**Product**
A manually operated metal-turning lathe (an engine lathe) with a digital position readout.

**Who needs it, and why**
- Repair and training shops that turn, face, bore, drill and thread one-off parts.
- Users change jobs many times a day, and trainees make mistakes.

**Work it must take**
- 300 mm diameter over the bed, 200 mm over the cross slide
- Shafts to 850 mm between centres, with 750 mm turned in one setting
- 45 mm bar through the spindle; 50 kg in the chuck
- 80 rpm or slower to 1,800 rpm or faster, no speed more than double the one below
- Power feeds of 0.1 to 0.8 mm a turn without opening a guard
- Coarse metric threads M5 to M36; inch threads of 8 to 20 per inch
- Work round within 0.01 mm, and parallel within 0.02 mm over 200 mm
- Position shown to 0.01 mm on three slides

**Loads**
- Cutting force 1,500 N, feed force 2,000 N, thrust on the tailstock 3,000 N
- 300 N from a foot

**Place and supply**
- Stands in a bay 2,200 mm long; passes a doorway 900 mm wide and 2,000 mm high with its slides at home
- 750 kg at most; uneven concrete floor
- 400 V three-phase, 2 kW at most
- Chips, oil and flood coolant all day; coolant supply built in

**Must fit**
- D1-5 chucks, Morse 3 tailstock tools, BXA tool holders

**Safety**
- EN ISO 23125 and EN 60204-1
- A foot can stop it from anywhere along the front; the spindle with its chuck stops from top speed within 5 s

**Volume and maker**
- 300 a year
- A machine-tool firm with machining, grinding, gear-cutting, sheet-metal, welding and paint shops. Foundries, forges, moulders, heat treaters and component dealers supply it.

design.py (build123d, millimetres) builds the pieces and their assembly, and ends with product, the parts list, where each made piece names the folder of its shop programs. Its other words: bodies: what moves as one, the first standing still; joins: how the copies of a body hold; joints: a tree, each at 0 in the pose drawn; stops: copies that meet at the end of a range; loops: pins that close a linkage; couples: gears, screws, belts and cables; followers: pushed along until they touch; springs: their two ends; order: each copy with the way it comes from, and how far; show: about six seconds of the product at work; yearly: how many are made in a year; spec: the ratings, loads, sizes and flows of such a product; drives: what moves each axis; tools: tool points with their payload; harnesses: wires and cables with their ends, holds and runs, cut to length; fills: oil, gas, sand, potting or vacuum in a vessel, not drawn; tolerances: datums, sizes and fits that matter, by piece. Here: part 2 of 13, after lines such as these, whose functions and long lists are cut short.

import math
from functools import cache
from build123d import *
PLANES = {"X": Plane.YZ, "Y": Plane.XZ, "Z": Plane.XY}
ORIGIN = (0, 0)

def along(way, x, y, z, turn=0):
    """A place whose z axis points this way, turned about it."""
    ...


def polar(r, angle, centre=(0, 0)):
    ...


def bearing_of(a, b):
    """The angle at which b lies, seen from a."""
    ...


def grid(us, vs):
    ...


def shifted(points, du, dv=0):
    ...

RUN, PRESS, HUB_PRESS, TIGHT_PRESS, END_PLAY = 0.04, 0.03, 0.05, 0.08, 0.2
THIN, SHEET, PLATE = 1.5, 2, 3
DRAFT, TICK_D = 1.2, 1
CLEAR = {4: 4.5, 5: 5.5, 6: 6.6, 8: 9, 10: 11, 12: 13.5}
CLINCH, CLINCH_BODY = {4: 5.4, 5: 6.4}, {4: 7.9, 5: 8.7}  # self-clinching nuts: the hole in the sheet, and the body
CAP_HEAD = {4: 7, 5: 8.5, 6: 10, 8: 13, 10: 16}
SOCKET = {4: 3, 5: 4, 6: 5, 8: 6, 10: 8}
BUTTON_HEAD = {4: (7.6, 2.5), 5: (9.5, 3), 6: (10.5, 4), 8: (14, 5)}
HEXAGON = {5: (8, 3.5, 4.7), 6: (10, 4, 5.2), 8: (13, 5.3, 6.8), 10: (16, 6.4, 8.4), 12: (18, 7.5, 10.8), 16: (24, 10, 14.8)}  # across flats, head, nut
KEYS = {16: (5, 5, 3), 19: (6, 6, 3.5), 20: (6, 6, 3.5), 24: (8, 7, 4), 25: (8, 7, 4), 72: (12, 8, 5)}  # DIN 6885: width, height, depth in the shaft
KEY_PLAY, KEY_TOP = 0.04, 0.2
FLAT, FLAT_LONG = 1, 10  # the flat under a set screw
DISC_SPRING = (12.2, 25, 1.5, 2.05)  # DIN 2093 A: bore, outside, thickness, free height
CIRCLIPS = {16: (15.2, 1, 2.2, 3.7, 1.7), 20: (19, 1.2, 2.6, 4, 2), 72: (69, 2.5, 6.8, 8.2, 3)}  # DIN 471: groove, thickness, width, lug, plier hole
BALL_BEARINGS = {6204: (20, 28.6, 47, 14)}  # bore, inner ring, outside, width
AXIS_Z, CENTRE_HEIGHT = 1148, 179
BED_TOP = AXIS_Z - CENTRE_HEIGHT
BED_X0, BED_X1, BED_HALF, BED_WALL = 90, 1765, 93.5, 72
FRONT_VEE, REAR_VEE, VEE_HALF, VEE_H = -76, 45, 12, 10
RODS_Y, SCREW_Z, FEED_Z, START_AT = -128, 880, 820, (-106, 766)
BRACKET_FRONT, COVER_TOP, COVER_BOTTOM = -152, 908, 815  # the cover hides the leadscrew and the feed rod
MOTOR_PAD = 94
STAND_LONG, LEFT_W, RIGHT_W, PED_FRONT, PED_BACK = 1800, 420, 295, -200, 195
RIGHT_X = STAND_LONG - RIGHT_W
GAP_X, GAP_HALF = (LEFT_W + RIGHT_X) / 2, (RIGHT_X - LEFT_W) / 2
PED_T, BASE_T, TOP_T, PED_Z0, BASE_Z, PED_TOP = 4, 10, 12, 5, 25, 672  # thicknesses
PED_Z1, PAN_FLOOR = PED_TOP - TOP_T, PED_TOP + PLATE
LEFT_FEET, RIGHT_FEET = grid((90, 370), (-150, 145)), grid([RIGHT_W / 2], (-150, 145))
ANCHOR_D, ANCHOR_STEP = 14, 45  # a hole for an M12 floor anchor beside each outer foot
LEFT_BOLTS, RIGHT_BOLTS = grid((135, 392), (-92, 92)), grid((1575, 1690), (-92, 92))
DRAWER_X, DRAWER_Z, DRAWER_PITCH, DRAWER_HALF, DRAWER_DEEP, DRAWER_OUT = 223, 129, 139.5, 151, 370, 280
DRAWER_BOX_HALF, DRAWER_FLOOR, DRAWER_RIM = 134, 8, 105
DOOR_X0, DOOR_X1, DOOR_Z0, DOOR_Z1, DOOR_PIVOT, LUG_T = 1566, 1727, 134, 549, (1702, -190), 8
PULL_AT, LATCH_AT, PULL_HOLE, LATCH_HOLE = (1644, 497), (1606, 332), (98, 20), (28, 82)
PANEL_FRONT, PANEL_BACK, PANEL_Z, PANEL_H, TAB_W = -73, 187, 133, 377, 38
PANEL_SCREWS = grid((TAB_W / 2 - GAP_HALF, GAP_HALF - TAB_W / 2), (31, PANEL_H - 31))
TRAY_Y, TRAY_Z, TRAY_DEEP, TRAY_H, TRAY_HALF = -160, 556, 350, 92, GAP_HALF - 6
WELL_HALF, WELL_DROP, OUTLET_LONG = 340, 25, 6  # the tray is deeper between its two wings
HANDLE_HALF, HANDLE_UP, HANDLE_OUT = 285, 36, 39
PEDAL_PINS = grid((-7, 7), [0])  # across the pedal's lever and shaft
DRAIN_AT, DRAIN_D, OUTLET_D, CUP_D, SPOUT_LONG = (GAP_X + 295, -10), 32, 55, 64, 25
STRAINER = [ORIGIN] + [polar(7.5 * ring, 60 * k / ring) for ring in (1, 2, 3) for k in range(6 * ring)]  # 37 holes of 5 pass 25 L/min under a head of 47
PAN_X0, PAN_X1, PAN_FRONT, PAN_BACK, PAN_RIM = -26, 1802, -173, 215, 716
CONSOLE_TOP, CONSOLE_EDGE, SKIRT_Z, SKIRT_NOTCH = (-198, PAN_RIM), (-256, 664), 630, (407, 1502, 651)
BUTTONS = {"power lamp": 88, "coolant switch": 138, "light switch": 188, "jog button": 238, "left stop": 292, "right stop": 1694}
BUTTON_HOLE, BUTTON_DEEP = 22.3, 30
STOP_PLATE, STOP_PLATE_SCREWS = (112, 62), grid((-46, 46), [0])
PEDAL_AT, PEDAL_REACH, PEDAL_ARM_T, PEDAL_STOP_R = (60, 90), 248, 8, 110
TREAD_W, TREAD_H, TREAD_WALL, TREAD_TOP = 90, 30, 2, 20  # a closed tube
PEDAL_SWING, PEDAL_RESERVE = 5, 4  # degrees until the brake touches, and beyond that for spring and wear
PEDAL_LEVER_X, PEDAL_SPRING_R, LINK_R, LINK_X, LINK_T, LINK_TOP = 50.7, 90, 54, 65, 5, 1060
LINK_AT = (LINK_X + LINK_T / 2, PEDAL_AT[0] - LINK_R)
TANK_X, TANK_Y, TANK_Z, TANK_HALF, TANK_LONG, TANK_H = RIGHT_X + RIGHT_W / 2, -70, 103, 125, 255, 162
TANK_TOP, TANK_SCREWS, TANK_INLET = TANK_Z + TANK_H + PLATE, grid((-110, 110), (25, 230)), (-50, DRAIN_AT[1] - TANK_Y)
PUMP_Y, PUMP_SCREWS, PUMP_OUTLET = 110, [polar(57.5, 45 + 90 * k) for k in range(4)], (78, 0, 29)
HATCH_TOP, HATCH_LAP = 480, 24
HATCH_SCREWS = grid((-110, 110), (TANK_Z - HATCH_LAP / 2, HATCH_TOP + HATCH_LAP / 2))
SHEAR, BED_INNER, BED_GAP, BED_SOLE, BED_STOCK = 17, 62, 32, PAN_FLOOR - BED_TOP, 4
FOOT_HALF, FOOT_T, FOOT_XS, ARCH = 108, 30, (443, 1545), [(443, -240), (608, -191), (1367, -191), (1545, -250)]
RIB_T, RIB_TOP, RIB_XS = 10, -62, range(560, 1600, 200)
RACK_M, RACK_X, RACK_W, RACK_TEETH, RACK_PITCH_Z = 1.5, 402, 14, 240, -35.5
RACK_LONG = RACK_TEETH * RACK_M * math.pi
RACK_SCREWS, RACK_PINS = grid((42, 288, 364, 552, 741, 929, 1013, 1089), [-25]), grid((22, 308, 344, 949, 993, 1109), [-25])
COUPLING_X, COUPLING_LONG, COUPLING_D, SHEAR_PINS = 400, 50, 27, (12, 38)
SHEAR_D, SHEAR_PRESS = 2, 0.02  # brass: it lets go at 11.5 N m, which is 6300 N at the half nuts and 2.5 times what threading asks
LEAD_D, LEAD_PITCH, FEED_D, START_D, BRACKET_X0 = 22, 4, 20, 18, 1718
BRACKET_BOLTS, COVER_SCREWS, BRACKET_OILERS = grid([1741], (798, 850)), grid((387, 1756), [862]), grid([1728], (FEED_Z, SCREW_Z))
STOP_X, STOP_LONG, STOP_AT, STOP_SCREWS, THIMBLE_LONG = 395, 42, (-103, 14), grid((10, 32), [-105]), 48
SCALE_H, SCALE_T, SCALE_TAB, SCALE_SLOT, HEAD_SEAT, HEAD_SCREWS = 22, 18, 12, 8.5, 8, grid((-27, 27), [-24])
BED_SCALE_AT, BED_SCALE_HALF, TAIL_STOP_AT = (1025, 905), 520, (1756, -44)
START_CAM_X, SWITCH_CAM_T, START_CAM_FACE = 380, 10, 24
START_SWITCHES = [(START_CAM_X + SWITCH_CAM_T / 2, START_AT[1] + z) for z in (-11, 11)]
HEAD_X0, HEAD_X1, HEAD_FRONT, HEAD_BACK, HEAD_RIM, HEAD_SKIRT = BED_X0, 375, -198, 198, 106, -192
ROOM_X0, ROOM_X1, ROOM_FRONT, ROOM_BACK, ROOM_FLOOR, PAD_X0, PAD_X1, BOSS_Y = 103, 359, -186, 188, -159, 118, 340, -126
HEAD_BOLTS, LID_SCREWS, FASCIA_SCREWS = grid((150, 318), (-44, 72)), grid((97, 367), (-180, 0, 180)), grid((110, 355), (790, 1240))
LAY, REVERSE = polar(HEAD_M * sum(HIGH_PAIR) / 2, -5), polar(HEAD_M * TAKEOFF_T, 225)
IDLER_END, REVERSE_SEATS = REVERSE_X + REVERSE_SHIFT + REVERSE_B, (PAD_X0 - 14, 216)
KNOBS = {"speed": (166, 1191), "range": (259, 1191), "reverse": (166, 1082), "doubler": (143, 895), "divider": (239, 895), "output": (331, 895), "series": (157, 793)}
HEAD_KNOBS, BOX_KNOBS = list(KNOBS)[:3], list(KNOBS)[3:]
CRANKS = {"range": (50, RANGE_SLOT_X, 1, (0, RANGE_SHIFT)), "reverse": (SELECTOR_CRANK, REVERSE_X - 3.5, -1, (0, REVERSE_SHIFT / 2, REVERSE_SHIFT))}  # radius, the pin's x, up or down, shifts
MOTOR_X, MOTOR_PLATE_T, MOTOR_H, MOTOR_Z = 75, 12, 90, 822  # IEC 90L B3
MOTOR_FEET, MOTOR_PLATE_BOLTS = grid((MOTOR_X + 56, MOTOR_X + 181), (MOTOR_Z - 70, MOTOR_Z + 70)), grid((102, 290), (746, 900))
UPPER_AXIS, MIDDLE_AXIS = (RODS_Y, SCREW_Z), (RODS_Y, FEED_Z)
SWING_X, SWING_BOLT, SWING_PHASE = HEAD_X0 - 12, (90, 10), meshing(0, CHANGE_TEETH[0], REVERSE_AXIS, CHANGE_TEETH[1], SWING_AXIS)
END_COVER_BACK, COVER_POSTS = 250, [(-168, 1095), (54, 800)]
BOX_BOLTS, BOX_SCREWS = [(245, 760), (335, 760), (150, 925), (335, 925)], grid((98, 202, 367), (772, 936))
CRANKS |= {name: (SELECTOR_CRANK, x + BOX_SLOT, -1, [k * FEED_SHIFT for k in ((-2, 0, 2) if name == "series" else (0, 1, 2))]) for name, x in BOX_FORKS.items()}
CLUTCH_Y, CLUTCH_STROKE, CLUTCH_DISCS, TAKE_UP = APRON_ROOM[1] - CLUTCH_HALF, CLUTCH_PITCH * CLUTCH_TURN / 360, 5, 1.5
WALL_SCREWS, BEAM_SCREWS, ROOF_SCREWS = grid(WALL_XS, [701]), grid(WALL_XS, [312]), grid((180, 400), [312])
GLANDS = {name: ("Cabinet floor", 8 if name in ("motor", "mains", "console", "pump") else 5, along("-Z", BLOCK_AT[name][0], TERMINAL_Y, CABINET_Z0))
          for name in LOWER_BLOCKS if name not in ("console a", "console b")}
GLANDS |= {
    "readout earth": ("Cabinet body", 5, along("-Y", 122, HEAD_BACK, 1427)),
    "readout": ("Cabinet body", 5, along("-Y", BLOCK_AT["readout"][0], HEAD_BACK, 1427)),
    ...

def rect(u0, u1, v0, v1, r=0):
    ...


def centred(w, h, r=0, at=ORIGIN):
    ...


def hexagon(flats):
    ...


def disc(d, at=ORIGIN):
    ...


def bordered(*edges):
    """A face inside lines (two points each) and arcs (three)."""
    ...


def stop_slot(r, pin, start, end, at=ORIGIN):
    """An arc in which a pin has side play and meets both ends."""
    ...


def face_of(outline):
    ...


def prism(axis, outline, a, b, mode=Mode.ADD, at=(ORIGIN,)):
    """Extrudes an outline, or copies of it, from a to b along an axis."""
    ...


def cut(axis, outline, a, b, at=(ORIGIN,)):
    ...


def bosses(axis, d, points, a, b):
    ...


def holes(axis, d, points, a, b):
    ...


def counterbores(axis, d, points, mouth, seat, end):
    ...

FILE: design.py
def turned(*profile, mode=Mode.ADD):
    """Revolves a closed profile of (diameter, z) about z."""
    with BuildSketch(Plane.XZ) as sketch:
        add(face_of([(d / 2, *rest) for d, *rest in profile]))
    revolve(sketch.sketch, Axis.Z, mode=mode)


def stepped(start, *steps, bore=0, edge=0.5):
    """A turned piece of steps (diameter, up to z), chamfered at both ends."""
    starts = [start] + [z for _, z in steps]
    points = [point for (d, z), z0 in zip(steps, starts) for point in ((d, z0), (d, z))]
    (d0, _), (d1, end) = steps[0], steps[-1]
    if edge:
        points = [(d0 - 2 * edge, start), (d0, start + edge), *points[1:-1], (d1, end - edge), (d1 - 2 * edge, end)]
    turned((bore, start), *points, (bore, end))


def groove(d0, d1, a, b):
    turned(*rect(d0, d1, a, b), mode=Mode.SUBTRACT)


def circlip_grooves(d, *places):
    for z in places:
        groove(CIRCLIPS[d][0], d + 1, z - 0.05, z + CIRCLIPS[d][1] + 0.05)


def keyseat(d, start, length):
    width, _, depth = KEYS[d]
    cut("X", rect(-width / 2, width / 2, start, start + length, width / 2), d / 2 - depth, d / 2 + 1)


def keyway(d, a, b):
    width, height, depth = KEYS[d]
    cut("Z", rect(0, d / 2 + height - depth + KEY_TOP, -(width + KEY_PLAY) / 2, (width + KEY_PLAY) / 2), a, b)


def shaft_flat(axis, d, z):
    cut(axis, centred(d, FLAT_LONG, 0, (0, z)), d / 2 - FLAT, d)


def strip(path, t, r=None):
    """The section of sheet that lies to the left of a path, bent to the inside radius r, or to a point's own."""
    ways = [(Vector(*b[:2]) - Vector(*a[:2])).normalized() for a, b in zip(path, path[1:])]
    near, far = [], []
    for k, point in enumerate(path):
        a, b = ways[max(k - 1, 0)], ways[min(k, len(ways) - 1)]
        inside, turn = sum(point[2:]) or r or t, a.cross(b).Z
        radii = (0, 0) if abs(turn) < 1e-9 else (inside + t, inside) if turn > 0 else (inside, inside + t)
        side = Vector(-(a + b).Y, (a + b).X) * (t / (1 + a.dot(b)))
        near.append((*point[:2], radii[0]))
        far.append((point[0] + side.X, point[1] + side.Y, radii[1]))
    return near + far[::-1]


def folded(axis, path, t, a, b, r=None):
    prism(axis, strip(path, t, r), a, b)


def drafted(axis, outline, parting, *ends):
    """A pattern's body, which narrows from its parting to each end."""
    sense, face = -1 if axis == "Y" else 1, face_of(outline)
    for end in ends:
        body = Solid.extrude_taper(face, face.normal_at() * abs(end - parting), DRAFT)
        add(PLANES[axis].offset(sense * parting).location * (body if sense * (end - parting) * body.center().Z > 0 else body.mirror(Plane.XY)))


def toothed(module, count, phase=0, shift=0):
    """A disc with 20 degree involute teeth, one of which stands at the angle phase."""
    pitch, angle = module * count / 2, math.radians(20)
    base, root, tip = pitch * math.cos(angle), pitch + (shift - 1.25) * module, pitch + (shift + 1) * module
    involute = lambda r: math.tan(math.acos(base / r)) - math.acos(base / r)
    thick = module * (math.pi / 2 + 2 * shift * math.tan(angle) - 0.05)
    half = lambda r: math.degrees(thick / pitch / 2 + involute(pitch) - involute(max(r, base)))
    foot, edges = base if base > root + 0.1 * module else root, []
    for k in range(count):
        middle = phase + 360 * k / count
        up, down = [[polar(r, middle + side * half(r)) for r in (root, foot, (foot + tip) / 2, tip)] for side in (-1, 1)]
        edges += [up[:2], up[1:], (up[3], polar(tip, middle), down[3]), down[:0:-1], down[1::-1], (down[0], polar(root, middle + 360 / count - half(root)))]
    return bordered(*edges)


def teeth(module, count, a, b, phase=0, shift=0):
    prism("Z", toothed(module, count, phase, shift), a, b)


def gear(module, count, width, bore, phase=0, hub=None, keyed=False, shift=0, pin=None):
    """A spur gear from z = 0. hub: its start and steps; pin: the height of a cross pin."""
    with BuildPart() as piece:
        teeth(module, count, 0, width, phase, shift)
        if hub:
            stepped(*hub, edge=0)
        holes("Z", bore, [ORIGIN], -120, 120)
        if keyed:
            keyway(bore, -120, 120)
        if pin:
            holes("X", 4, [(0, pin)], -30, 30)
    return piece.part


def tick_marks(r, z, sense, count):
    """Each tick of a dial: the cutter's place, and the z at which it ends. Every fifth is longer."""
    return [(polar(r + 0.2, 360 * k / count), z + sense * (3 if k % 5 else 4.5)) for k in range(count)]


def ticks(r, z, sense, count):
    marks = tick_marks(r, z, sense, count)
    for level in {end for _, end in marks}:
        holes("Z", TICK_D, [at for at, end in marks if end == level], z, level)


def flat(axis, outline, a, b, *drilled):
    """A flat piece with rows of holes, each a diameter and its places."""
    with BuildPart() as piece:
        prism(axis, outline, a, b)
        for d, points in drilled:
            holes(axis, d, points, a, b)
    return piece.part


def round_piece(start, *steps, bore=0, edge=0.5):
    with BuildPart() as piece:
        stepped(start, *steps, bore=bore, edge=edge)
    return piece.part


def hose(points, radius, d, bore):
    with BuildPart() as piece:
        with BuildLine() as path:
            FilletPolyline(*points, radius=radius)
        with BuildSketch(Plane(points[0], z_dir=Vector(points[1]) - Vector(points[0]))):
            Circle(d / 2)
            Circle(bore / 2, mode=Mode.SUBTRACT)
        sweep(path=path.wire())
    return piece.part


# ---- Standard parts

def shank(d, length):
    return [(0, -length), (d - 1, -length), (d, 0.5 - length), (d, 0)]


def make_cap_screw(d, length):
    with BuildPart() as piece:
        turned(*shank(d, length), (CAP_HEAD[d], 0), (CAP_HEAD[d], 0.9 * d), (0.9 * CAP_HEAD[d], d), (0, d))
        cut("Z", hexagon(SOCKET[d]), 0.45 * d, d)
    return piece.part


def make_button_screw(d, length):
    head, socket = BUTTON_HEAD[d]
    with BuildPart() as piece:
        turned(*shank(d, length), (head, 0), (head, 0.08 * d), (0.82 * head, 0.33 * d), (0.45 * head, 0.55 * d), (0, 0.55 * d))
        cut("Z", hexagon(socket), 0.22 * d, d)
    return piece.part


def make_hex_bolt(d, length):
    with BuildPart() as piece:
        turned(*shank(d, length), (0, 0))
        prism("Z", hexagon(HEXAGON[d][0]), 0, HEXAGON[d][1])
    return piece.part


def make_set_screw(d, length):
    with BuildPart() as piece:
        turned(*shank(d, length), (0, 0))
        cut("Z", hexagon(d / 2), -0.65 * d, 0)
    return piece.part


def make_shoulder_screw(d, length):
    with BuildPart() as piece:
        stepped(-length - d - 3, (d - 2, -length), (d, 0), (CAP_HEAD[d], 0.7 * d))
        cut("Z", hexagon(d / 2), 0.3 * d, d)
    return piece.part


def make_nut(d):
    return flat("Z", hexagon(HEXAGON[d][0]), 0, HEXAGON[d][2], (d, [ORIGIN]))


def make_thin_nut(d):
    return flat("Z", hexagon(HEXAGON[d][0]), 0, d / 2, (d, [ORIGIN]))


def make_clinch_nut(d):
    return round_piece(-0.9, (CLINCH[d], 0), (CLINCH_BODY[d], 2), bore=d, edge=0)


def make_thrust_bearing(d, outside, t):
    return round_piece(0, (outside, t), bore=d + 0.1, edge=0)


def make_large_washer(d):
    return round_piece(0, (3 * d, 2), bore=d + 0.4, edge=0)


def make_dowel(d, length):
    return round_piece(0, (d, length), edge=0.3)


def make_key(width, height, length):
    return flat("X", rect(-width / 2, width / 2, 0, length, width / 2), 0, height)


def make_circlip(d):
    """The ring thins toward its lugs."""
    seat, t, width, lug, hole = CIRCLIPS[d]
    r = seat / 2
    with BuildPart() as piece:
        bosses("Z", seat + 1.6 * width, [(-0.2 * width, 0)], 0, t)
        prism("Z", rect(0.6 * r, r + lug, -2.9 * hole, 2.9 * hole), 0, t)
        prism("Z", disc(seat + 2 * lug), 0, t, Mode.INTERSECT)
        cut("Z", rect(0, seat, -0.9 * hole, 0.9 * hole), 0, t)
        holes("Z", seat, [ORIGIN], 0, t)
        holes("Z", hole, grid([math.sqrt((r + lug - hole) ** 2 - (1.9 * hole) ** 2)], (-1.9 * hole, 1.9 * hole)), 0, t)
    return piece.part


def make_bush(bore, d, length):
    return round_piece(0, (d, length), bore=bore, edge=0.3)


def make_inner_ring(number):
    bore, ring, _, width = BALL_BEARINGS[number]
    return round_piece(0, (ring, width), bore=bore, edge=0)


def make_outer_ring(number):
    _, ring, d, width = BALL_BEARINGS[number]
    return round_piece(0, (d, width), bore=ring + 0.1, edge=0.3)


def make_shaft_seal(bore, d, width):
    with BuildPart() as piece:
        turned((bore + 2, 0), (d, 0), (d, width), (d - 3, width), (d - 3, 2), (bore + 4, 2), (bore + 3, width - 1), (bore, width - 1), (bore, width - 2))
    return piece.part


def make_sealing_ring(bore, d, width):
    with BuildPart() as piece:
        turned((bore + 1.5, 0), (d, 0), (d, width), (d - 2, width), (d - 2, 1), (bore + 3, 1), (bore + 1.5, width), (bore, width), (bore, width - 1))
    return piece.part


def make_disc_spring_pack():
    """The discs lie in series, rim to rim and bore to bore."""
    bore, d, t, free = DISC_SPRING
    section = [(d - 1, 0), (d, 0), (d, t), (bore + 1, free), (bore, free), (bore, free - t)]
    with BuildPart() as piece:
        for k in range(CLUTCH_DISCS):
            turned(*[(across, k * free + (free - z if k % 2 else z)) for across, z in section])
    return piece.part


def make_ball_plunger(d, length):
    with BuildPart() as piece:
        stepped(-length, (d, 0), edge=0.3)
        holes("Z", 0.58 * d + RUN, [ORIGIN], -0.7 * d, 0)
        cut("Z", hexagon(d / 2), -length, 2 - length)
    return piece.part


def make_plunger_ball(d, length):
    with BuildPart() as piece:
        with Locations((0, 0, -d / 8)):
            Sphere(0.29 * d)
    return piece.part


def make_oil_plug():
    with BuildPart() as piece:
        stepped(-10, (12, 0), (17, 3))
        cut("Z", hexagon(6), -3, 3)
    return piece.part


def make_breather_plug():
    with BuildPart() as piece:
        stepped(-10, (12, 0), (17, 2), (14, 13))
        prism("Z", hexagon(17), 2, 8)
        holes("Z", 5, [ORIGIN], -10, 11.5)
        holes("X", 2, [(0, 10)], -8, 8)
    return piece.part


def make_sight_glass():
    with BuildPart() as piece:
        stepped(-9, (16, 0), (26, 6), edge=1)
        holes("Z", 16, [ORIGIN], 3, 6)
    return piece.part


def make_oiler():
    with BuildPart() as piece:
        stepped(-6, (6, 0), (8, 1.5), edge=0.3)
        holes("Z", 3, [ORIGIN], 1, 1.5)
    return piece.part


# ---- Stand

def pedestal_front(width):
    """The front and the right side, with a notch under the console for the buttons' wires."""
    folded("Z", [(0, PED_FRONT), (width, PED_FRONT), (width, PED_BACK)], PED_T, PED_Z0, PED_Z1)
    cut("Y", rect(*button_span(width), SKIRT_Z + 12, PED_TOP, 5), PED_FRONT, PED_FRONT + PED_T)


def pedestal_back(width):
    folded("Z", [(width - PED_T, PED_BACK), (0, PED_BACK), (0, PED_FRONT + PED_T)], PED_T, PED_Z0, PED_Z1)
    holes("X", 20.3, [PEDAL_AT], 0, PED_T)


def button_span(width):
    return (60, 320) if width == LEFT_W else (150, 230)


def pedestal_base(width, feet):
    prism("Z", rect(PED_T, width - PED_T, PED_FRONT + PED_T, PED_BACK - PED_T, 6), 0, BASE_T)
    cut("Z", rect(80, width - 60, -110, 105, 20), 0, BASE_T)
    holes("Z", 12, feet, 0, BASE_T)
    holes("Z", ANCHOR_D, shifted(feet[:2], ANCHOR_STEP), 0, BASE_T)


def pedestal_top(width, bolts):
    prism("Z", [(0, PED_FRONT), (width, PED_FRONT, 2 * PED_T), (width, PED_BACK), (0, PED_BACK, 2 * PED_T)], 0, TOP_T)
    cut("Z", rect(100, width - 60, -60, 60, 20), 0, TOP_T)
    cut("Z", rect(*button_span(width), PED_FRONT - 10, PAN_FRONT + 10, 6), 0, TOP_T)
    holes("Z", 12, bolts, 0, TOP_T)


def make_left_pedestal_front():
    with BuildPart() as piece:
        pedestal_front(LEFT_W)
        cut("Y", rect(DRAWER_X - DRAWER_HALF + 5, DRAWER_X + DRAWER_HALF - 5, DRAWER_Z + 4, DRAWER_Z + 3 * DRAWER_PITCH - 8, 2), PED_FRONT, PED_FRONT + PED_T)
        holes("X", 20.3, [PEDAL_AT], LEFT_W - PED_T, LEFT_W)
        holes("X", CLEAR[8], [polar(PEDAL_STOP_R, 180, PEDAL_AT)], LEFT_W - PED_T, LEFT_W)
    return piece.part


def make_left_pedestal_back():
    with BuildPart() as piece:
        pedestal_back(LEFT_W)
        holes("X", 4, limit_screws("pedal"), 0, PED_T)
        gland_holes("Left pedestal back")
    return piece.part


def make_left_pedestal_base():
    with BuildPart() as piece:
        pedestal_base(LEFT_W, LEFT_FEET)
        holes("Z", 8, [(PEDAL_LEVER_X, PEDAL_AT[0] - PEDAL_SPRING_R)], 0, BASE_T)
    return piece.part


def make_left_pedestal_top():
    with BuildPart() as piece:
        pedestal_top(LEFT_W, LEFT_BOLTS)
        holes("Z", DRAIN_D, [LINK_AT], 0, TOP_T)
    return piece.part


def make_right_pedestal_front():
    with BuildPart() as piece:
        pedestal_front(RIGHT_W)
        cut("Y", rect(DOOR_X0 + 8 - RIGHT_X, DOOR_X1 + 3.5 - RIGHT_X, DOOR_Z0 - 0.5, DOOR_Z1 + 0.5), PED_FRONT, PED_FRONT + PED_T)
    return piece.part


def make_right_pedestal_back():
    with BuildPart() as piece:
        pedestal_back(RIGHT_W)
        cut("Y", rect(RIGHT_W / 2 - TANK_HALF - 2, RIGHT_W / 2 + TANK_HALF + 2, TANK_Z - 0.5, HATCH_TOP, 2), PED_BACK - PED_T, PED_BACK)
        holes("X", DRAIN_D + 10, [(DRAIN_AT[1], TANK_TOP + 100)], 0, PED_T)
        holes("Y", CLINCH[5], shifted(HATCH_SCREWS, RIGHT_W / 2), PED_BACK - PED_T, PED_BACK)
        gland_holes("Right pedestal back", (RIGHT_X, 0, 0))
    return piece.part


def make_right_pedestal_base():
    with BuildPart() as piece:
        pedestal_base(RIGHT_W, RIGHT_FEET)
    return piece.part


def make_right_pedestal_top():
    with BuildPart() as piece:
        pedestal_top(RIGHT_W, shifted(RIGHT_BOLTS, -RIGHT_X))
        gland_holes("Right pedestal top", (RIGHT_X, 0, PED_Z1), 20)
    return piece.part


def make_tank_shelf():
    """The feet, their lock nuts and the anchors are reached through its two windows."""
    with BuildPart() as piece:
        prism("Z", rect(PED_T, RIGHT_W - PED_T, PED_FRONT + PED_T, PED_BACK - PED_T, 6), 0, PLATE)
        cut("Z", rect(-28, ANCHOR_STEP + 28, -28, 28, 20), 0, PLATE, RIGHT_FEET)
    return piece.part


def make_tank_hatch():
    with BuildPart() as piece:
        prism("Y", rect(-139, 139, TANK_Z - HATCH_LAP, HATCH_TOP + HATCH_LAP, 5), 0, THIN)
        holes("Y", CLEAR[5], HATCH_SCREWS, 0, THIN)
        cut("Y", centred(90, 5, 2.5), 0, THIN, grid((-55, 55), range(370, 450, 15)))
    return piece.part


def make_levelling_foot():
    with BuildPart() as piece:
        turned((0, 0), (60, 0), (60, 4), (24, 10), (12, 10), (12, 66), (0, 66))
        prism("Z", hexagon(18), 10, 18)
        cut("Z", hexagon(6), 58, 66)
    return piece.part


def make_drawer_runner():
    half = (PED_BACK - PED_FRONT) / 2 - PED_T
    with BuildPart() as piece:
        prism("Y", rect(3, 17, -9, 11), -half, half)
        cut("Y", rect(0, 11.5, -1, 1), -half, half)
    return piece.part


def make_drawer_box():
    w, rim, bend = DRAWER_BOX_HALF, DRAWER_RIM - THIN / 2, 2 * THIN
    with BuildPart() as piece:
        folded("Y", [(-w - 11.2, rim), (-w, rim), (-w, DRAWER_FLOOR), (w, DRAWER_FLOOR), (w, rim), (w + 11.2, rim)], THIN, 0, DRAWER_DEEP)
        folded("X", [(DRAWER_DEEP - 5, DRAWER_FLOOR), (DRAWER_DEEP + bend, DRAWER_FLOOR), (DRAWER_DEEP + bend, DRAWER_RIM - 3)], THIN, bend + 1 - w, w - bend - 1)
    return piece.part


def make_drawer_front():
    """The top edge is folded out and down as a grip."""
    top = DRAWER_PITCH - 2
    return flat("X", strip([(0, 0), (0, top), (-12, top), (-18, top - 7)], THIN), -DRAWER_HALF, DRAWER_HALF)


def make_pedestal_door():
    face, edge = PED_FRONT - SHEET, DOOR_PIVOT[1] + 8
    with BuildPart() as piece:
        folded("X", [(edge, DOOR_Z1), (face, DOOR_Z1), (face, DOOR_Z0), (edge, DOOR_Z0)], SHEET, DOOR_X0, DOOR_X1)
        cut("Y", centred(24, 10), face, edge, [(DOOR_X0, DOOR_Z0), (DOOR_X0, DOOR_Z1)])
        holes("Z", 6.2, [DOOR_PIVOT], DOOR_Z0, DOOR_Z1)
        cut("Y", centred(*PULL_HOLE, 2, PULL_AT), face, PED_FRONT)
        cut("Y", centred(*LATCH_HOLE, 8, LATCH_AT), face, PED_FRONT)
    return piece.part


def make_door_lug():
    return flat("Z", [(-14, PED_FRONT + PED_T - DOOR_PIVOT[1]), (14, PED_FRONT + PED_T - DOOR_PIVOT[1]), (14, 10, 8), (-14, 10, 8)], 0, LUG_T, (6, [ORIGIN]))


def snap_body(w, h, r, deep):
    """A bezel, and a body with a barb behind the door's sheet."""
    prism("Z", centred(w + 6, h + 6, r + 2), 0, 2)
    prism("Z", centred(w - 0.2, h - 0.2, r), -deep, 0)
    prism("X", [(-h / 2 - 0.5, -SHEET), (h / 2 + 0.5, -SHEET), (h / 2 - 0.5, -8), (0.5 - h / 2, -8)], -4, 4)


def make_door_pull():
    with BuildPart() as piece:
        snap_body(*PULL_HOLE, 2, 14)
        cut("Z", centred(PULL_HOLE[0] - 3, PULL_HOLE[1] - 3, 2), -12.5, 2)
    return piece.part


def make_door_latch():
    with BuildPart() as piece:
        snap_body(*LATCH_HOLE, 8, 18)
        cut("Z", centred(LATCH_HOLE[0] - 3, LATCH_HOLE[1] - 3, 7), -14, 2)
        prism("Z", rect(-10, 10, -36, 14, 6), -14, 4)
        bosses("Z", 19, [(0, 26)], -14, 4)
    return piece.part


def make_knee_panel():
    with BuildPart() as piece:
        folded("X", [(20, PANEL_H), (0, PANEL_H), (0, 0), (20, 0)], THIN, 2 - GAP_HALF, GAP_HALF - 2)
        holes("Y", CLEAR[8], PANEL_SCREWS, 0, THIN)
    return piece.part


def make_panel_tab():
    return flat("Y", rect(-TAB_W / 2, TAB_W / 2, 10, PANEL_H - 10), THIN, THIN + LUG_T, (8, [(0, z) for _, z in PANEL_SCREWS[:2]]))


def make_tray_runner():
    return flat("Y", strip([(30, TRAY_H + 3.3), (0, TRAY_H + 3.3), (0, -PLATE), (30, -PLATE)], PLATE), 5 - TRAY_DEEP / 2, TRAY_DEEP / 2 - 5)


def tray_section():
    """A wing on each runner, and between them the well that gathers chips and coolant."""
    half = [(WELL_HALF, -WELL_DROP), (WELL_HALF, 0), (TRAY_HALF, 0), (TRAY_HALF, TRAY_H)]
    return [(-x, z) for x, z in half[::-1]] + half


def make_chip_tray():
    with BuildPart() as piece:
        folded("Y", tray_section(), SHEET, SHEET, TRAY_DEEP - SHEET)
        strainer = (DRAIN_AT[0] - GAP_X, DRAIN_AT[1] - TRAY_Y)
        holes("Z", 5, shifted(STRAINER, *strainer), -WELL_DROP, SHEET - WELL_DROP)
    return piece.part


def make_tray_end():
    """The tray's front and back. The holes take the handle in front, and are the overflow at the back."""
    outline = [(x, z, SHEET if (abs(x), z) == (WELL_HALF, 0) else 2 * SHEET) for x, z in tray_section()]
    return flat("Y", outline, 0, SHEET, (CLEAR[8], grid((-HANDLE_HALF, HANDLE_HALF), [HANDLE_UP])))


def stub(d, length=SPOUT_LONG):
    return round_piece(0, (d, length), bore=d - 4, edge=0)


def make_spout():
    return stub(DRAIN_D)


def make_tray_outlet():
    return stub(OUTLET_D, OUTLET_LONG)


def make_tray_handle_tube():
    return round_piece(20 - HANDLE_HALF, (26, HANDLE_HALF - 20), bore=23, edge=0)


def make_tray_handle_foot():
    with BuildPart() as piece:
        prism("Y", [(-22, 0), (20, 0), (20, HANDLE_OUT + 17), (-8, HANDLE_OUT + 17, 24)], -17, 17)
        bosses("X", 32, [(0, HANDLE_OUT)], 20, 44)
        holes("X", 26, [(0, HANDLE_OUT)], 20, 44)
        holes("Z", 8, [ORIGIN], 0, 16)
    return piece.part


def make_cup_bracket():
    half, front = CUP_D / 2 + 12, PANEL_FRONT + 5 - DRAIN_AT[1]
    return flat("Z", [(-half, front), (half, front), (half, half, 40), (-half, half, 40)], -THIN - SHEET, -THIN, (CUP_D + 0.2, [ORIGIN]))


def make_drain_cup():
    """A funnel under the tray's spout, so that the tray pulls out without its hose."""
    with BuildPart() as piece:
        turned((CUP_D - 4, 12), (CUP_D + 4, 12), (CUP_D + 4, -THIN), (CUP_D, -THIN), (CUP_D, -14), (DRAIN_D, -28), (DRAIN_D, -55), (DRAIN_D - 4, -55), (DRAIN_D - 4, -25), (CUP_D - 4, -11))
    return piece.part


def make_drain_hose():
    (x, y), end = DRAIN_AT, TANK_X + TANK_INLET[0]
    return hose([(x, y, PANEL_Z + PANEL_H - 33), (x, y, TANK_TOP + 100), (end, y, TANK_TOP + 100), (end, y, TANK_TOP + 4)], 72, DRAIN_D + 6, DRAIN_D - 1)


def make_hose_clip():
    with BuildPart() as piece:
        stepped(0, (DRAIN_D + 7.4, 9), edge=0)
        bosses("X", 8, [(DRAIN_D / 2 + 7.3, 4.5)], -9, 9)
        holes("Z", DRAIN_D + 5.9, [ORIGIN], 0, 9)
    return piece.part


def make_pan():
    with BuildPart() as piece:
        folded("X", [(PAN_FRONT, PAN_RIM - SHEET), (PAN_FRONT, PED_TOP), (PAN_BACK, PED_TOP), (PAN_BACK, PAN_RIM)], PLATE, PAN_X0, PAN_X1)
        cut("Z", rect(LEFT_W + 60, RIGHT_X - 25, TRAY_Y + 20, TRAY_Y + TRAY_DEEP - 20, 20), PED_TOP, PAN_FLOOR)
        holes("Z", CLEAR[12], LEFT_BOLTS + RIGHT_BOLTS, PED_TOP, PAN_FLOOR)
        holes("Z", DRAIN_D - 4, [LINK_AT], PED_TOP, PAN_FLOOR)
        holes("Y", CLINCH[5], WALL_SCREWS, PAN_BACK - PLATE, PAN_BACK)
        holes("Z", 20.4, [tuple(GLANDS["coolant"][2].position)[:2]], PED_TOP, PAN_FLOOR)
    return piece.part


def on_console(button):
    (y0, z0), (y1, z1) = CONSOLE_EDGE, CONSOLE_TOP
    return Location((BUTTONS[button], (y0 + y1) / 2, (z0 + z1) / 2), (bearing_of(CONSOLE_EDGE, CONSOLE_TOP), 0, 0))


def on_button(button):
    """The right stop stands on a plate of its own."""
    return on_console(button) * Pos(0, 0, THIN * (button == "right stop"))


def make_stop_plate():
    return flat("Z", centred(*STOP_PLATE, 3), 0, THIN, (BUTTON_HOLE, [ORIGIN]), (CLEAR[4], STOP_PLATE_SCREWS))


def make_console():
    x0, x1, z = SKIRT_NOTCH
    with BuildPart() as piece:
        folded("X", [(PAN_FRONT + PLATE, PAN_RIM), CONSOLE_TOP, CONSOLE_EDGE, (CONSOLE_EDGE[0], SKIRT_Z)], SHEET, PAN_X0, PAN_X1)
        cut("Y", rect(x0, x1, SKIRT_Z - 5, z, 2), CONSOLE_EDGE[0], CONSOLE_EDGE[0] + SHEET)
        with Locations(*map(on_console, BUTTONS)):
            Hole(BUTTON_HOLE / 2, 5)
        with Locations(*[on_console("right stop") * Pos(*at) for at in STOP_PLATE_SCREWS]):
            Hole(CLINCH[4] / 2, 5)
    return piece.part


def make_pan_end():
    return flat("X", [(PAN_BACK, PAN_RIM), (*CONSOLE_TOP, 4), (*CONSOLE_EDGE, 4), (CONSOLE_EDGE[0], SKIRT_Z), (PED_FRONT, SKIRT_Z), (PED_FRONT, PED_TOP - 2), (PAN_BACK, PED_TOP - 2)], 0, PLATE)


def make_pedal_tread():
    """The tube carries a foot's torque from its far end to the arm that works the brake."""
    w, middle = GAP_HALF - 1 - PEDAL_ARM_T, (TREAD_W / 2 - PEDAL_REACH, TREAD_TOP - TREAD_H / 2)
    with BuildPart() as piece:
        prism("X", centred(TREAD_W, TREAD_H, 2 * TREAD_WALL, middle), -w, w)
        cut("X", centred(TREAD_W - 2 * TREAD_WALL, TREAD_H - 2 * TREAD_WALL, TREAD_WALL, middle), -w, w)
    return piece.part


def make_pedal_mat():
    w = GAP_HALF - 12
    with BuildPart() as piece:
        prism("X", rect(7 - PEDAL_REACH, 83 - PEDAL_REACH, 20, 24), -w, w)
        cut("X", centred(3, 3), -w, w, [(13 + 8 * k - PEDAL_REACH, 24) for k in range(9)])
    return piece.part


def make_pedal_arm():
    with BuildPart() as piece:
        prism("X", [(-PEDAL_REACH, -16, 5), (20, -18, 16), (20, 18, 16), (-PEDAL_STOP_R, 34, 60), (80 - PEDAL_REACH, 22), (-PEDAL_REACH, 22, 5)], 0, PEDAL_ARM_T)
        holes("X", 20.2, [ORIGIN], 0, PEDAL_ARM_T)
        cut("X", stop_slot(PEDAL_STOP_R, CAP_HEAD[8], 180 - PEDAL_SWING - PEDAL_RESERVE, 180), 0, PEDAL_ARM_T)
    return piece.part


def make_pedal_shaft():
    with BuildPart() as piece:
        stepped(0, (20, LEFT_W + 1 + PEDAL_ARM_T), (26, LEFT_W + 14), edge=1)
        holes("Y", 6, [(0, PEDAL_LEVER_X + x) for x, _ in PEDAL_PINS], -10, 10)
    return piece.part


def make_pedal_stub():
    return round_piece(-14, (26, -1 - PEDAL_ARM_T), (20, 9), edge=1)


def make_pedal_lever():
    """It is pinned to the shaft. The spring stands under its tip, round a screw's head; the link hangs on its side."""
    with BuildPart() as piece:
        prism("X", [(-PEDAL_SPRING_R - 14, -6, 2), (-70, -6, 10), (-20, -20, 10), (20, -20, 12), (20, 22, 12), (-PEDAL_SPRING_R - 14, 22, 6)], -14, 14)
        holes("X", 20, [ORIGIN], -14, 14)
        holes("X", 6, [(-LINK_R, 0)], -4, 14)
        holes("Z", 6, PEDAL_PINS, -20, 22)
        holes("Z", 8, [(0, -PEDAL_SPRING_R)], -6, 22)
    return piece.part


def make_pedal_spring():
    return round_piece(0, (20, PEDAL_AT[1] - 6 - BASE_Z - BASE_T), bore=14, edge=0)


def make_brake_link():
    return flat("X", rect(-7, 7, PEDAL_AT[1] - 10, LINK_TOP + 10, 6), 0, LINK_T, (8.1, [(0, PEDAL_AT[1]), (0, LINK_TOP)]))


def make_coolant_tank():
    w = TANK_HALF
    with BuildPart() as piece:
        folded("Y", [(24 - w, TANK_H), (-w, TANK_H), (-w, 0), (w, 0), (w, TANK_H), (w - 24, TANK_H)], SHEET, 0, TANK_LONG)
        holes("Z", CLINCH[5], TANK_SCREWS, TANK_H - SHEET, TANK_H)
    return piece.part


def make_tank_end():
    return flat("Y", rect(-TANK_HALF, TANK_HALF, 0, TANK_H, 4), 0, SHEET)


def make_tank_lid():
    pump = (0, PUMP_Y - TANK_Y)
    return flat("Z", rect(-TANK_HALF, TANK_HALF, -SHEET, TANK_LONG + SHEET, 5), 0, PLATE, (CLEAR[5], TANK_SCREWS), (100, [pump]), (CLINCH[5], shifted(PUMP_SCREWS, *pump)), (DRAIN_D - 4, [TANK_INLET]))


def make_coolant_pump():
    x, _, z = PUMP_OUTLET
    with BuildPart() as piece:
        stepped(-135, (96, -105), (56, 0), (130, 10), (70, 48), (100, 150), (104, 185), edge=3)
        bosses("X", 32, [(0, z)], 0, x)
        prism("Z", rect(-32, 32, -90, -40, 6), 76, 136)
        holes("Z", CLEAR[6], PUMP_SCREWS, 0, 10)
        holes("X", 20.96, [(0, z)], x - 14, x)  # G1/2
        holes("X", 14, [(0, z)], 0, x)
        holes("Z", 24, [ORIGIN], -135, z + 9)
        holes("Z", 16, [(0, -70)], 110, 136)
    return piece.part


def make_lit_button():
    with BuildPart() as piece:
        turned((0, -BUTTON_DEEP), (20, -BUTTON_DEEP), (20, -14), (22, -14), (22, 0), (29, 0), (27, 6), (22, 6), (21, 8), (0, 8))
    return piece.part


def make_selector_switch():
    with BuildPart() as piece:
        add(make_lit_button())
        prism("X", [(-13, 6), (13, 6), (11, 22, 3), (-11, 22, 3)], -3.5, 3.5)
    return piece.part


def make_stop_button_body():
    with BuildPart() as piece:
        stepped(-BUTTON_DEEP, (20, -14), (22, 0), (60, 1.5), (30, 14))
        holes("Z", 16.1, [ORIGIN], -4, 14)
    return piece.part


def make_stop_button_head():
    with BuildPart() as piece:
        turned((0, 1), (16, 1), (16, 19), (40, 19), (40, 28), (30, 33), (0, 34))
    return piece.part


def make_button_nut():
    return round_piece(-SHEET - 6, (28, -SHEET), bore=22)


# ---- Bed and rods

def vee(y, play=0):
    """The groove that sits on a way: its mouth's two corners, and its apex."""
    half = VEE_HALF + play + 1
    return [(y - half, -1), (y + half, -1), (y, VEE_HALF + play)]


def bed_ways(stock=0):
    """What is cut off the top, as a section."""
    flank = VEE_HALF + stock * math.sqrt(2)
    ridges = [(y + side * (flank - z), z) for y in (FRONT_VEE, REAR_VEE) for side, z in ((-1, stock), (-1, VEE_H + stock), (1, VEE_H + stock), (1, stock))]
    return [(-FOOT_HALF, stock), *ridges, (FOOT_HALF, stock), (FOOT_HALF, 30), (-FOOT_HALF, 30)]


def bed_undercuts():
    """What is cut off the sides: each section, and the x at which it starts."""
    foot, out, start = BED_SOLE + FOOT_T, FOOT_HALF + 5, BED_X0 - 10
    return [(rect(-out, -BED_WALL, foot, -SHEAR), start), (rect(BED_WALL, out, foot, foot + 24), start), (rect(BED_WALL, out, foot, -SHEAR), HEAD_X1 + 5)]


@cache
def bed_casting():
    """The outside as cast, with its machining stock."""
    x0, x1, sole, top = BED_X0 - BED_STOCK - 1, BED_X1 + BED_STOCK + 1, BED_SOLE - BED_STOCK - 1, BED_STOCK + 2
    with BuildPart() as piece:
        drafted("Y", [(x0, sole), (FOOT_XS[0], sole), *[(*p, 20) for p in ARCH], (FOOT_XS[1], sole), (x1, sole), (x1, top), (x0, top)], 0, -BED_WALL - 3, BED_WALL + 3)
        drafted("Y", rect(x0, x1, -SHEAR - 6, top), 0, -BED_HALF - BED_STOCK, BED_HALF + BED_STOCK)
        drafted("Y", rect(x0, HEAD_X1, -36, top), 0, BED_HALF + BED_STOCK)
        for a, b in ((x0, FOOT_XS[0]), (FOOT_XS[1], x1)):
            drafted("Y", rect(a, b, sole, BED_SOLE + FOOT_T + 6), 0, -FOOT_HALF, FOOT_HALF)
        for x, _ in MOTOR_PLATE_BOLTS[::2]:
            drafted("Y", rect(x - 15, x + 15, MOTOR_Z - BED_TOP - 88, MOTOR_Z - BED_TOP + 98, 4), BED_WALL, MOTOR_PAD + 3)
        drafted("Y", rect(x0 + 2, x1 - 2, 0, VEE_H + 5), FRONT_VEE + VEE_HALF + 3, FRONT_VEE - VEE_HALF - 3)
        drafted("Y", rect(x0, BED_X0 + 16, 0, VEE_H + 7), 0, FRONT_VEE + VEE_HALF + 2, REAR_VEE - VEE_HALF)
        prism("Y", rect(x0 + 2, x1 - 2, 0, VEE_H + 4), REAR_VEE - VEE_HALF - 1, REAR_VEE + VEE_HALF + 3)
    return piece.part

@cache
def bed_hollow():
    """The cored inside: open above and below, between the end walls and the ribs."""
    low = BED_SOLE - 30
    with BuildPart() as room:
        prism("Z", rect(BED_X0 + 16, HEAD_X1 - RIB_T - 3, -BED_INNER, BED_INNER, 8), low, -SHEAR - 6)
        for a, b in zip([HEAD_X1 - RIB_T - 3, *RIB_XS], [*RIB_XS, BED_X1 - RIB_T]):
            prism("Z", rect(a + RIB_T, b, -BED_INNER, BED_INNER, 8), low, RIB_TOP)
        prism("X", rect(-BED_INNER, BED_INNER, RIB_TOP, -SHEAR - 3), HEAD_X1, BED_X1 + 30)
        prism("X", rect(-BED_GAP, BED_GAP, RIB_TOP, 30), HEAD_X1, BED_X1 + 30)
    return room.part


def clamp_track():
    """The shears' inner undersides, on which the clamp plates run."""
    return rect(2 - BED_INNER, BED_INNER - 2, -SHEAR - 20, -SHEAR)


def make_bed():
    down = lambda points: shifted(points, 0, -BED_TOP)
    with BuildPart() as piece:
        add(bed_casting())
        add(bed_hollow(), mode=Mode.SUBTRACT)
        prism("Y", rect(BED_X0, BED_X1, BED_SOLE, 30), -200, 200, Mode.INTERSECT)
        edges = [rect(-120, -BED_HALF, -SHEAR - 10, 30), rect(BED_HALF, 120, -40, 30), rect(MOTOR_PAD, 120, BED_SOLE + FOOT_T + 10, -40)]
        for section, x in [*[(section, BED_X0) for section in (bed_ways(), *edges)], *bed_undercuts(), (clamp_track(), HEAD_X1 + 80)]:
            cut("X", section, x, BED_X1)
        holes("Z", CLEAR[12], LEFT_BOLTS + RIGHT_BOLTS, BED_SOLE, BED_SOLE + FOOT_T)
        holes("Z", 10, HEAD_BOLTS, -25, 0)
        holes("Z", 8, [TAIL_STOP_AT], -SHEAR, 0)
        holes("X", 10, down([polar(*SWING_BOLT, UPPER_AXIS), COVER_POSTS[1]]), BED_X0, BED_X0 + 28)
        holes("Y", 10, down(MOTOR_PLATE_BOLTS), MOTOR_PAD - 30, MOTOR_PAD)
        for d, points in ((6, shifted(RACK_SCREWS + RACK_PINS, RACK_X)), (8, down(BOX_BOLTS + BRACKET_BOLTS)), (12, down(START_SWITCHES))):
            holes("Y", d, points, -BED_WALL, 8 - BED_INNER)
        holes("Y", 4, down(shifted(grid((-BED_SCALE_HALF, BED_SCALE_HALF), [0]), *BED_SCALE_AT)), BED_INNER - 8, BED_WALL)
        gland_holes("Bed", (0, 0, BED_TOP))
        tie_holes("Bed", (0, 0, BED_TOP))
    return piece.part


def make_rack():
    pitch, slope = RACK_M * math.pi, math.tan(math.radians(20))
    gap = [(side * (pitch / 4 + 0.04 - z * slope), RACK_PITCH_Z + z) for side, z in ((-1, -RACK_M), (1, -RACK_M), (1, 1.25 * RACK_M), (-1, 1.25 * RACK_M))]
    with BuildPart() as piece:
        prism("Y", rect(0, RACK_LONG, RACK_PITCH_Z - RACK_M, -SHEAR), -RACK_W, 0)
        counterbores("Y", 6, RACK_SCREWS, -RACK_W, 6.5 - RACK_W, 0)
        holes("Y", 6, RACK_PINS, -RACK_W, 0)
        cut("Y", gap, -RACK_W, 0, [(k * pitch, 0) for k in range(RACK_TEETH + 1)])
    return piece.part


def make_leadscrew():
    with BuildPart() as piece:
        stepped(COUPLING_X + COUPLING_LONG / 2 + 1, (16 - RUN, COUPLING_X + COUPLING_LONG + 12), (LEAD_D, BRACKET_X0 - END_PLAY), (16 - RUN, BED_X1 + 20))
        holes("X", 4, [(0, BED_X1 + END_PLAY + 10)], -9, 9)
        holes("Y", SHEAR_D, [(0, COUPLING_X + SHEAR_PINS[1])], -9, 9)
    return piece.part


def rod_keyway():
    return rect(FEED_D / 2 - KEYS[FEED_D][2] - 0.05, FEED_D, -3.04, 3.04)


def make_feed_rod():
    with BuildPart() as piece:
        stepped(COUPLING_X + COUPLING_LONG / 2 + 1, (16 - RUN, COUPLING_X + COUPLING_LONG), (FEED_D - RUN, BRACKET_X0 - END_PLAY), (16 - RUN, BED_X1 - 2))
        cut("Z", rod_keyway(), COUPLING_X, BRACKET_X0)
        holes("Y", SHEAR_D, [(0, COUPLING_X + SHEAR_PINS[1])], -9, 9)
    return piece.part


def make_start_rod():
    with BuildPart() as piece:
        stepped(HEAD_X1 - 9, (12 - RUN, HEAD_X1 + END_PLAY), (START_D - RUN, BRACKET_X0 - END_PLAY), (12 - RUN, BED_X1 - 2))
        cut("Z", rod_keyway(), COUPLING_X + 70, BRACKET_X0)
    return piece.part


def make_rod_coupling():
    with BuildPart() as piece:
        stepped(0, (COUPLING_D, COUPLING_LONG), bore=16)
        holes("Y", SHEAR_D, [(0, z) for z in SHEAR_PINS], -COUPLING_D, COUPLING_D)
    return piece.part


def make_shear_pin():
    return round_piece(0, (SHEAR_D + SHEAR_PRESS, COUPLING_D - 1), edge=0)


def make_leadscrew_collar():
    with BuildPart() as piece:
        stepped(0, (40, 20), bore=16, edge=2)
        holes("X", 4, [(0, 10)], -20, 20)
    return piece.part


def make_end_bracket():
    with BuildPart() as piece:
        prism("X", [(BRACKET_FRONT, 738, 10), (-BED_WALL, 738), (-BED_WALL, COVER_TOP - THIN), (BRACKET_FRONT, COVER_TOP - THIN, 28)], BRACKET_X0, BED_X1)
        holes("X", 16, [UPPER_AXIS, MIDDLE_AXIS], BRACKET_X0, BED_X1)
        holes("X", 12, [START_AT], BRACKET_X0, BED_X1)
        counterbores("Y", 8, BRACKET_BOLTS, BRACKET_FRONT, BRACKET_FRONT + 40, -BED_WALL)
        holes("Y", 6, BRACKET_OILERS, BRACKET_FRONT, RODS_Y)
        holes("Y", 5, COVER_SCREWS[1:], BRACKET_FRONT, BRACKET_FRONT + 11)
    return piece.part


def make_leadscrew_cover():
    front = BRACKET_FRONT - THIN
    with BuildPart() as piece:
        folded("X", [(-BED_WALL - 4, COVER_TOP), (front + 15, COVER_TOP), (front, COVER_TOP - 15), (front, COVER_BOTTOM)], THIN, HEAD_X1 + 2, BED_X1 - 1)
        holes("Y", CLEAR[5], COVER_SCREWS, front, BRACKET_FRONT)
        holes("Y", 10, BRACKET_OILERS[1:], front, BRACKET_FRONT)
        cut("Y", rect(-5, 5, -15, 5, 5), front, BRACKET_FRONT, BRACKET_OILERS[:1])
    return piece.part


def make_carriage_stop():
    y = -BED_HALF - 1
    with BuildPart() as piece:
        prism("X", [(-118, 1 - SHEAR), (y, 1 - SHEAR), (y, 1), (-54, 1), (-54, 34, 6), (-118, 34, 6)], 0, STOP_LONG)
        cut("X", vee(FRONT_VEE), 0, STOP_LONG)
        holes("X", 10, [STOP_AT], 0, STOP_LONG)
        holes("Z", 6, STOP_SCREWS, -SHEAR, 0)
    return piece.part


def make_stop_clamp():
    """Its heel stands on the stop, and its toe under the shear."""
    toe = -BED_WALL - RACK_W - 1
    with BuildPart() as piece:
        prism("X", [(-118, -SHEAR - 10), (toe, -SHEAR - 10), (toe, -SHEAR), (-112, -SHEAR), (-112, 1 - SHEAR), (-118, 1 - SHEAR)], 0, STOP_LONG)
        holes("Z", CLEAR[6], STOP_SCREWS, -SHEAR - 10, 0)
    return piece.part


def make_stop_thimble():
    with BuildPart() as piece:
        stepped(-16, (22, 0), (8.4, 2), (10, STOP_LONG), (8, THIMBLE_LONG))
        ticks(11, -16, 1, 20)
    return piece.part


def scale_body(half):
    """A glass scale whose screws stand in slots, half to each side; its reader runs inside it."""
    with BuildPart() as piece:
        prism("Z", centred(2 * half - 16, SCALE_H), 0, SCALE_T)
        prism("Z", centred(2 * half + 16, SCALE_H, 3), 0, SCALE_TAB)
        cut("X", rect(-7, 7, 4, 14), 12 - half, half - 12)
        cut("X", rect(-SCALE_H, 0, 7.5, 10.5), 12 - half, half - 12)
        cut("Z", centred(SCALE_SLOT, CLEAR[4], CLEAR[4] / 2), 0, SCALE_TAB, [(-half, 0), (half, 0)])
    return piece.part


def scale_head(hole):
    with BuildPart() as piece:
        prism("Z", rect(-35, 35, -32, -SCALE_H / 2 - 1, 2), 0, SCALE_T)
        prism("X", rect(-6.95, 6.95, 4.05, 13.95), -15, 15)
        prism("X", rect(-SCALE_H, 0, 8, 10), -15, 15)
        holes("Z", hole, HEAD_SCREWS, 0, SCALE_T)
    return piece.part


def make_slide_scale_head():
    with BuildPart() as piece:
        add(scale_head(CLEAR[4]))
        counterbores("Z", 4, HEAD_SCREWS, SCALE_T, HEAD_SEAT, 0)
    return piece.part


def make_start_cam():
    """Its flat face presses the forward or the backward switch."""
    with BuildPart() as piece:
        prism("Z", [(-19, -19, 16), (START_CAM_FACE, -19, 2), (START_CAM_FACE, 19, 2), (-19, 19, 16)], 0, SWITCH_CAM_T)
        holes("Z", START_D, [ORIGIN], 0, SWITCH_CAM_T)
        holes("X", 6, [(0, SWITCH_CAM_T / 2)], -19, 0)
    return piece.part


def make_start_switch():
    with BuildPart() as piece:
        stepped(-34, (11, -17), (12, 0))
        prism("Z", hexagon(14), 0, 3)
        holes("Z", 6.1, [ORIGIN], -14, 3)
    return piece.part


def make_start_switch_plunger():
    tip = -BED_WALL - START_AT[0] - START_CAM_FACE
    with BuildPart() as piece:
        turned((0, -8), (6, -8), (6, tip, 2.8), (0, tip))
    return piece.part


# ---- Headstock

def crank_angle(name, shift=0):
    """The way a knob's crank points, seen from the front, when its gear is shifted so far."""
    r, x, side, _ = CRANKS[name]
    return side * math.degrees(math.acos((x + shift - KNOBS[name][0]) / r))


def knob_turns(name):
    """The angles of a knob's detents."""
    return sorted(crank_angle(name, shift) - crank_angle(name) for shift in CRANKS[name][3]) if name in CRANKS else [0, 90, 180, 270]


def crank_pin(name):
    return polar(CRANKS[name][0], crank_angle(name), KNOBS[name])


def at_knob(name, y, turn=0):
    return along("-Y", KNOBS[name][0], y, KNOBS[name][1], turn)


@cache
def headstock_room(over=0):
    """The cored inside, less the pads and bosses that carry the shafts."""
    low = ROOM_FLOOR - 10
    with BuildPart() as room:
        prism("Z", rect(ROOM_X0, ROOM_X1, ROOM_FRONT, ROOM_BACK, 8), ROOM_FLOOR, HEAD_RIM + over)
        fillet(room.edges().group_by(Axis.Z)[0], 4)
        cut("X", [(-104, low), (-104, -40), (-76, 26, 20), (-76, 48, 20), (-45, 84, 20), (50, 84, 20), (HEAD_BACK, 20), (HEAD_BACK, low)], HEAD_X0, PAD_X0)
        cut("X", [(-104, low), (-104, HEAD_RIM + 10), (70, HEAD_RIM + 10), (HEAD_BACK, 10), (HEAD_BACK, low)], PAD_X1 + 2, HEAD_X1)
        cut("X", rect(REVERSE[0] - 33, REVERSE[0] + 33, low - 30, REVERSE[1] + 33, 33), REVERSE_SEATS[1] - 2, REVERSE_SEATS[1] + 16)
        holes("X", 26, shifted(COVER_POSTS[:1], 0, -AXIS_Z), HEAD_X0, PAD_X0 - 3)
        holes("Y", 28, shifted([KNOBS[name] for name in HEAD_KNOBS], 0, -AXIS_Z), HEAD_FRONT, BOSS_Y)
    return room.part
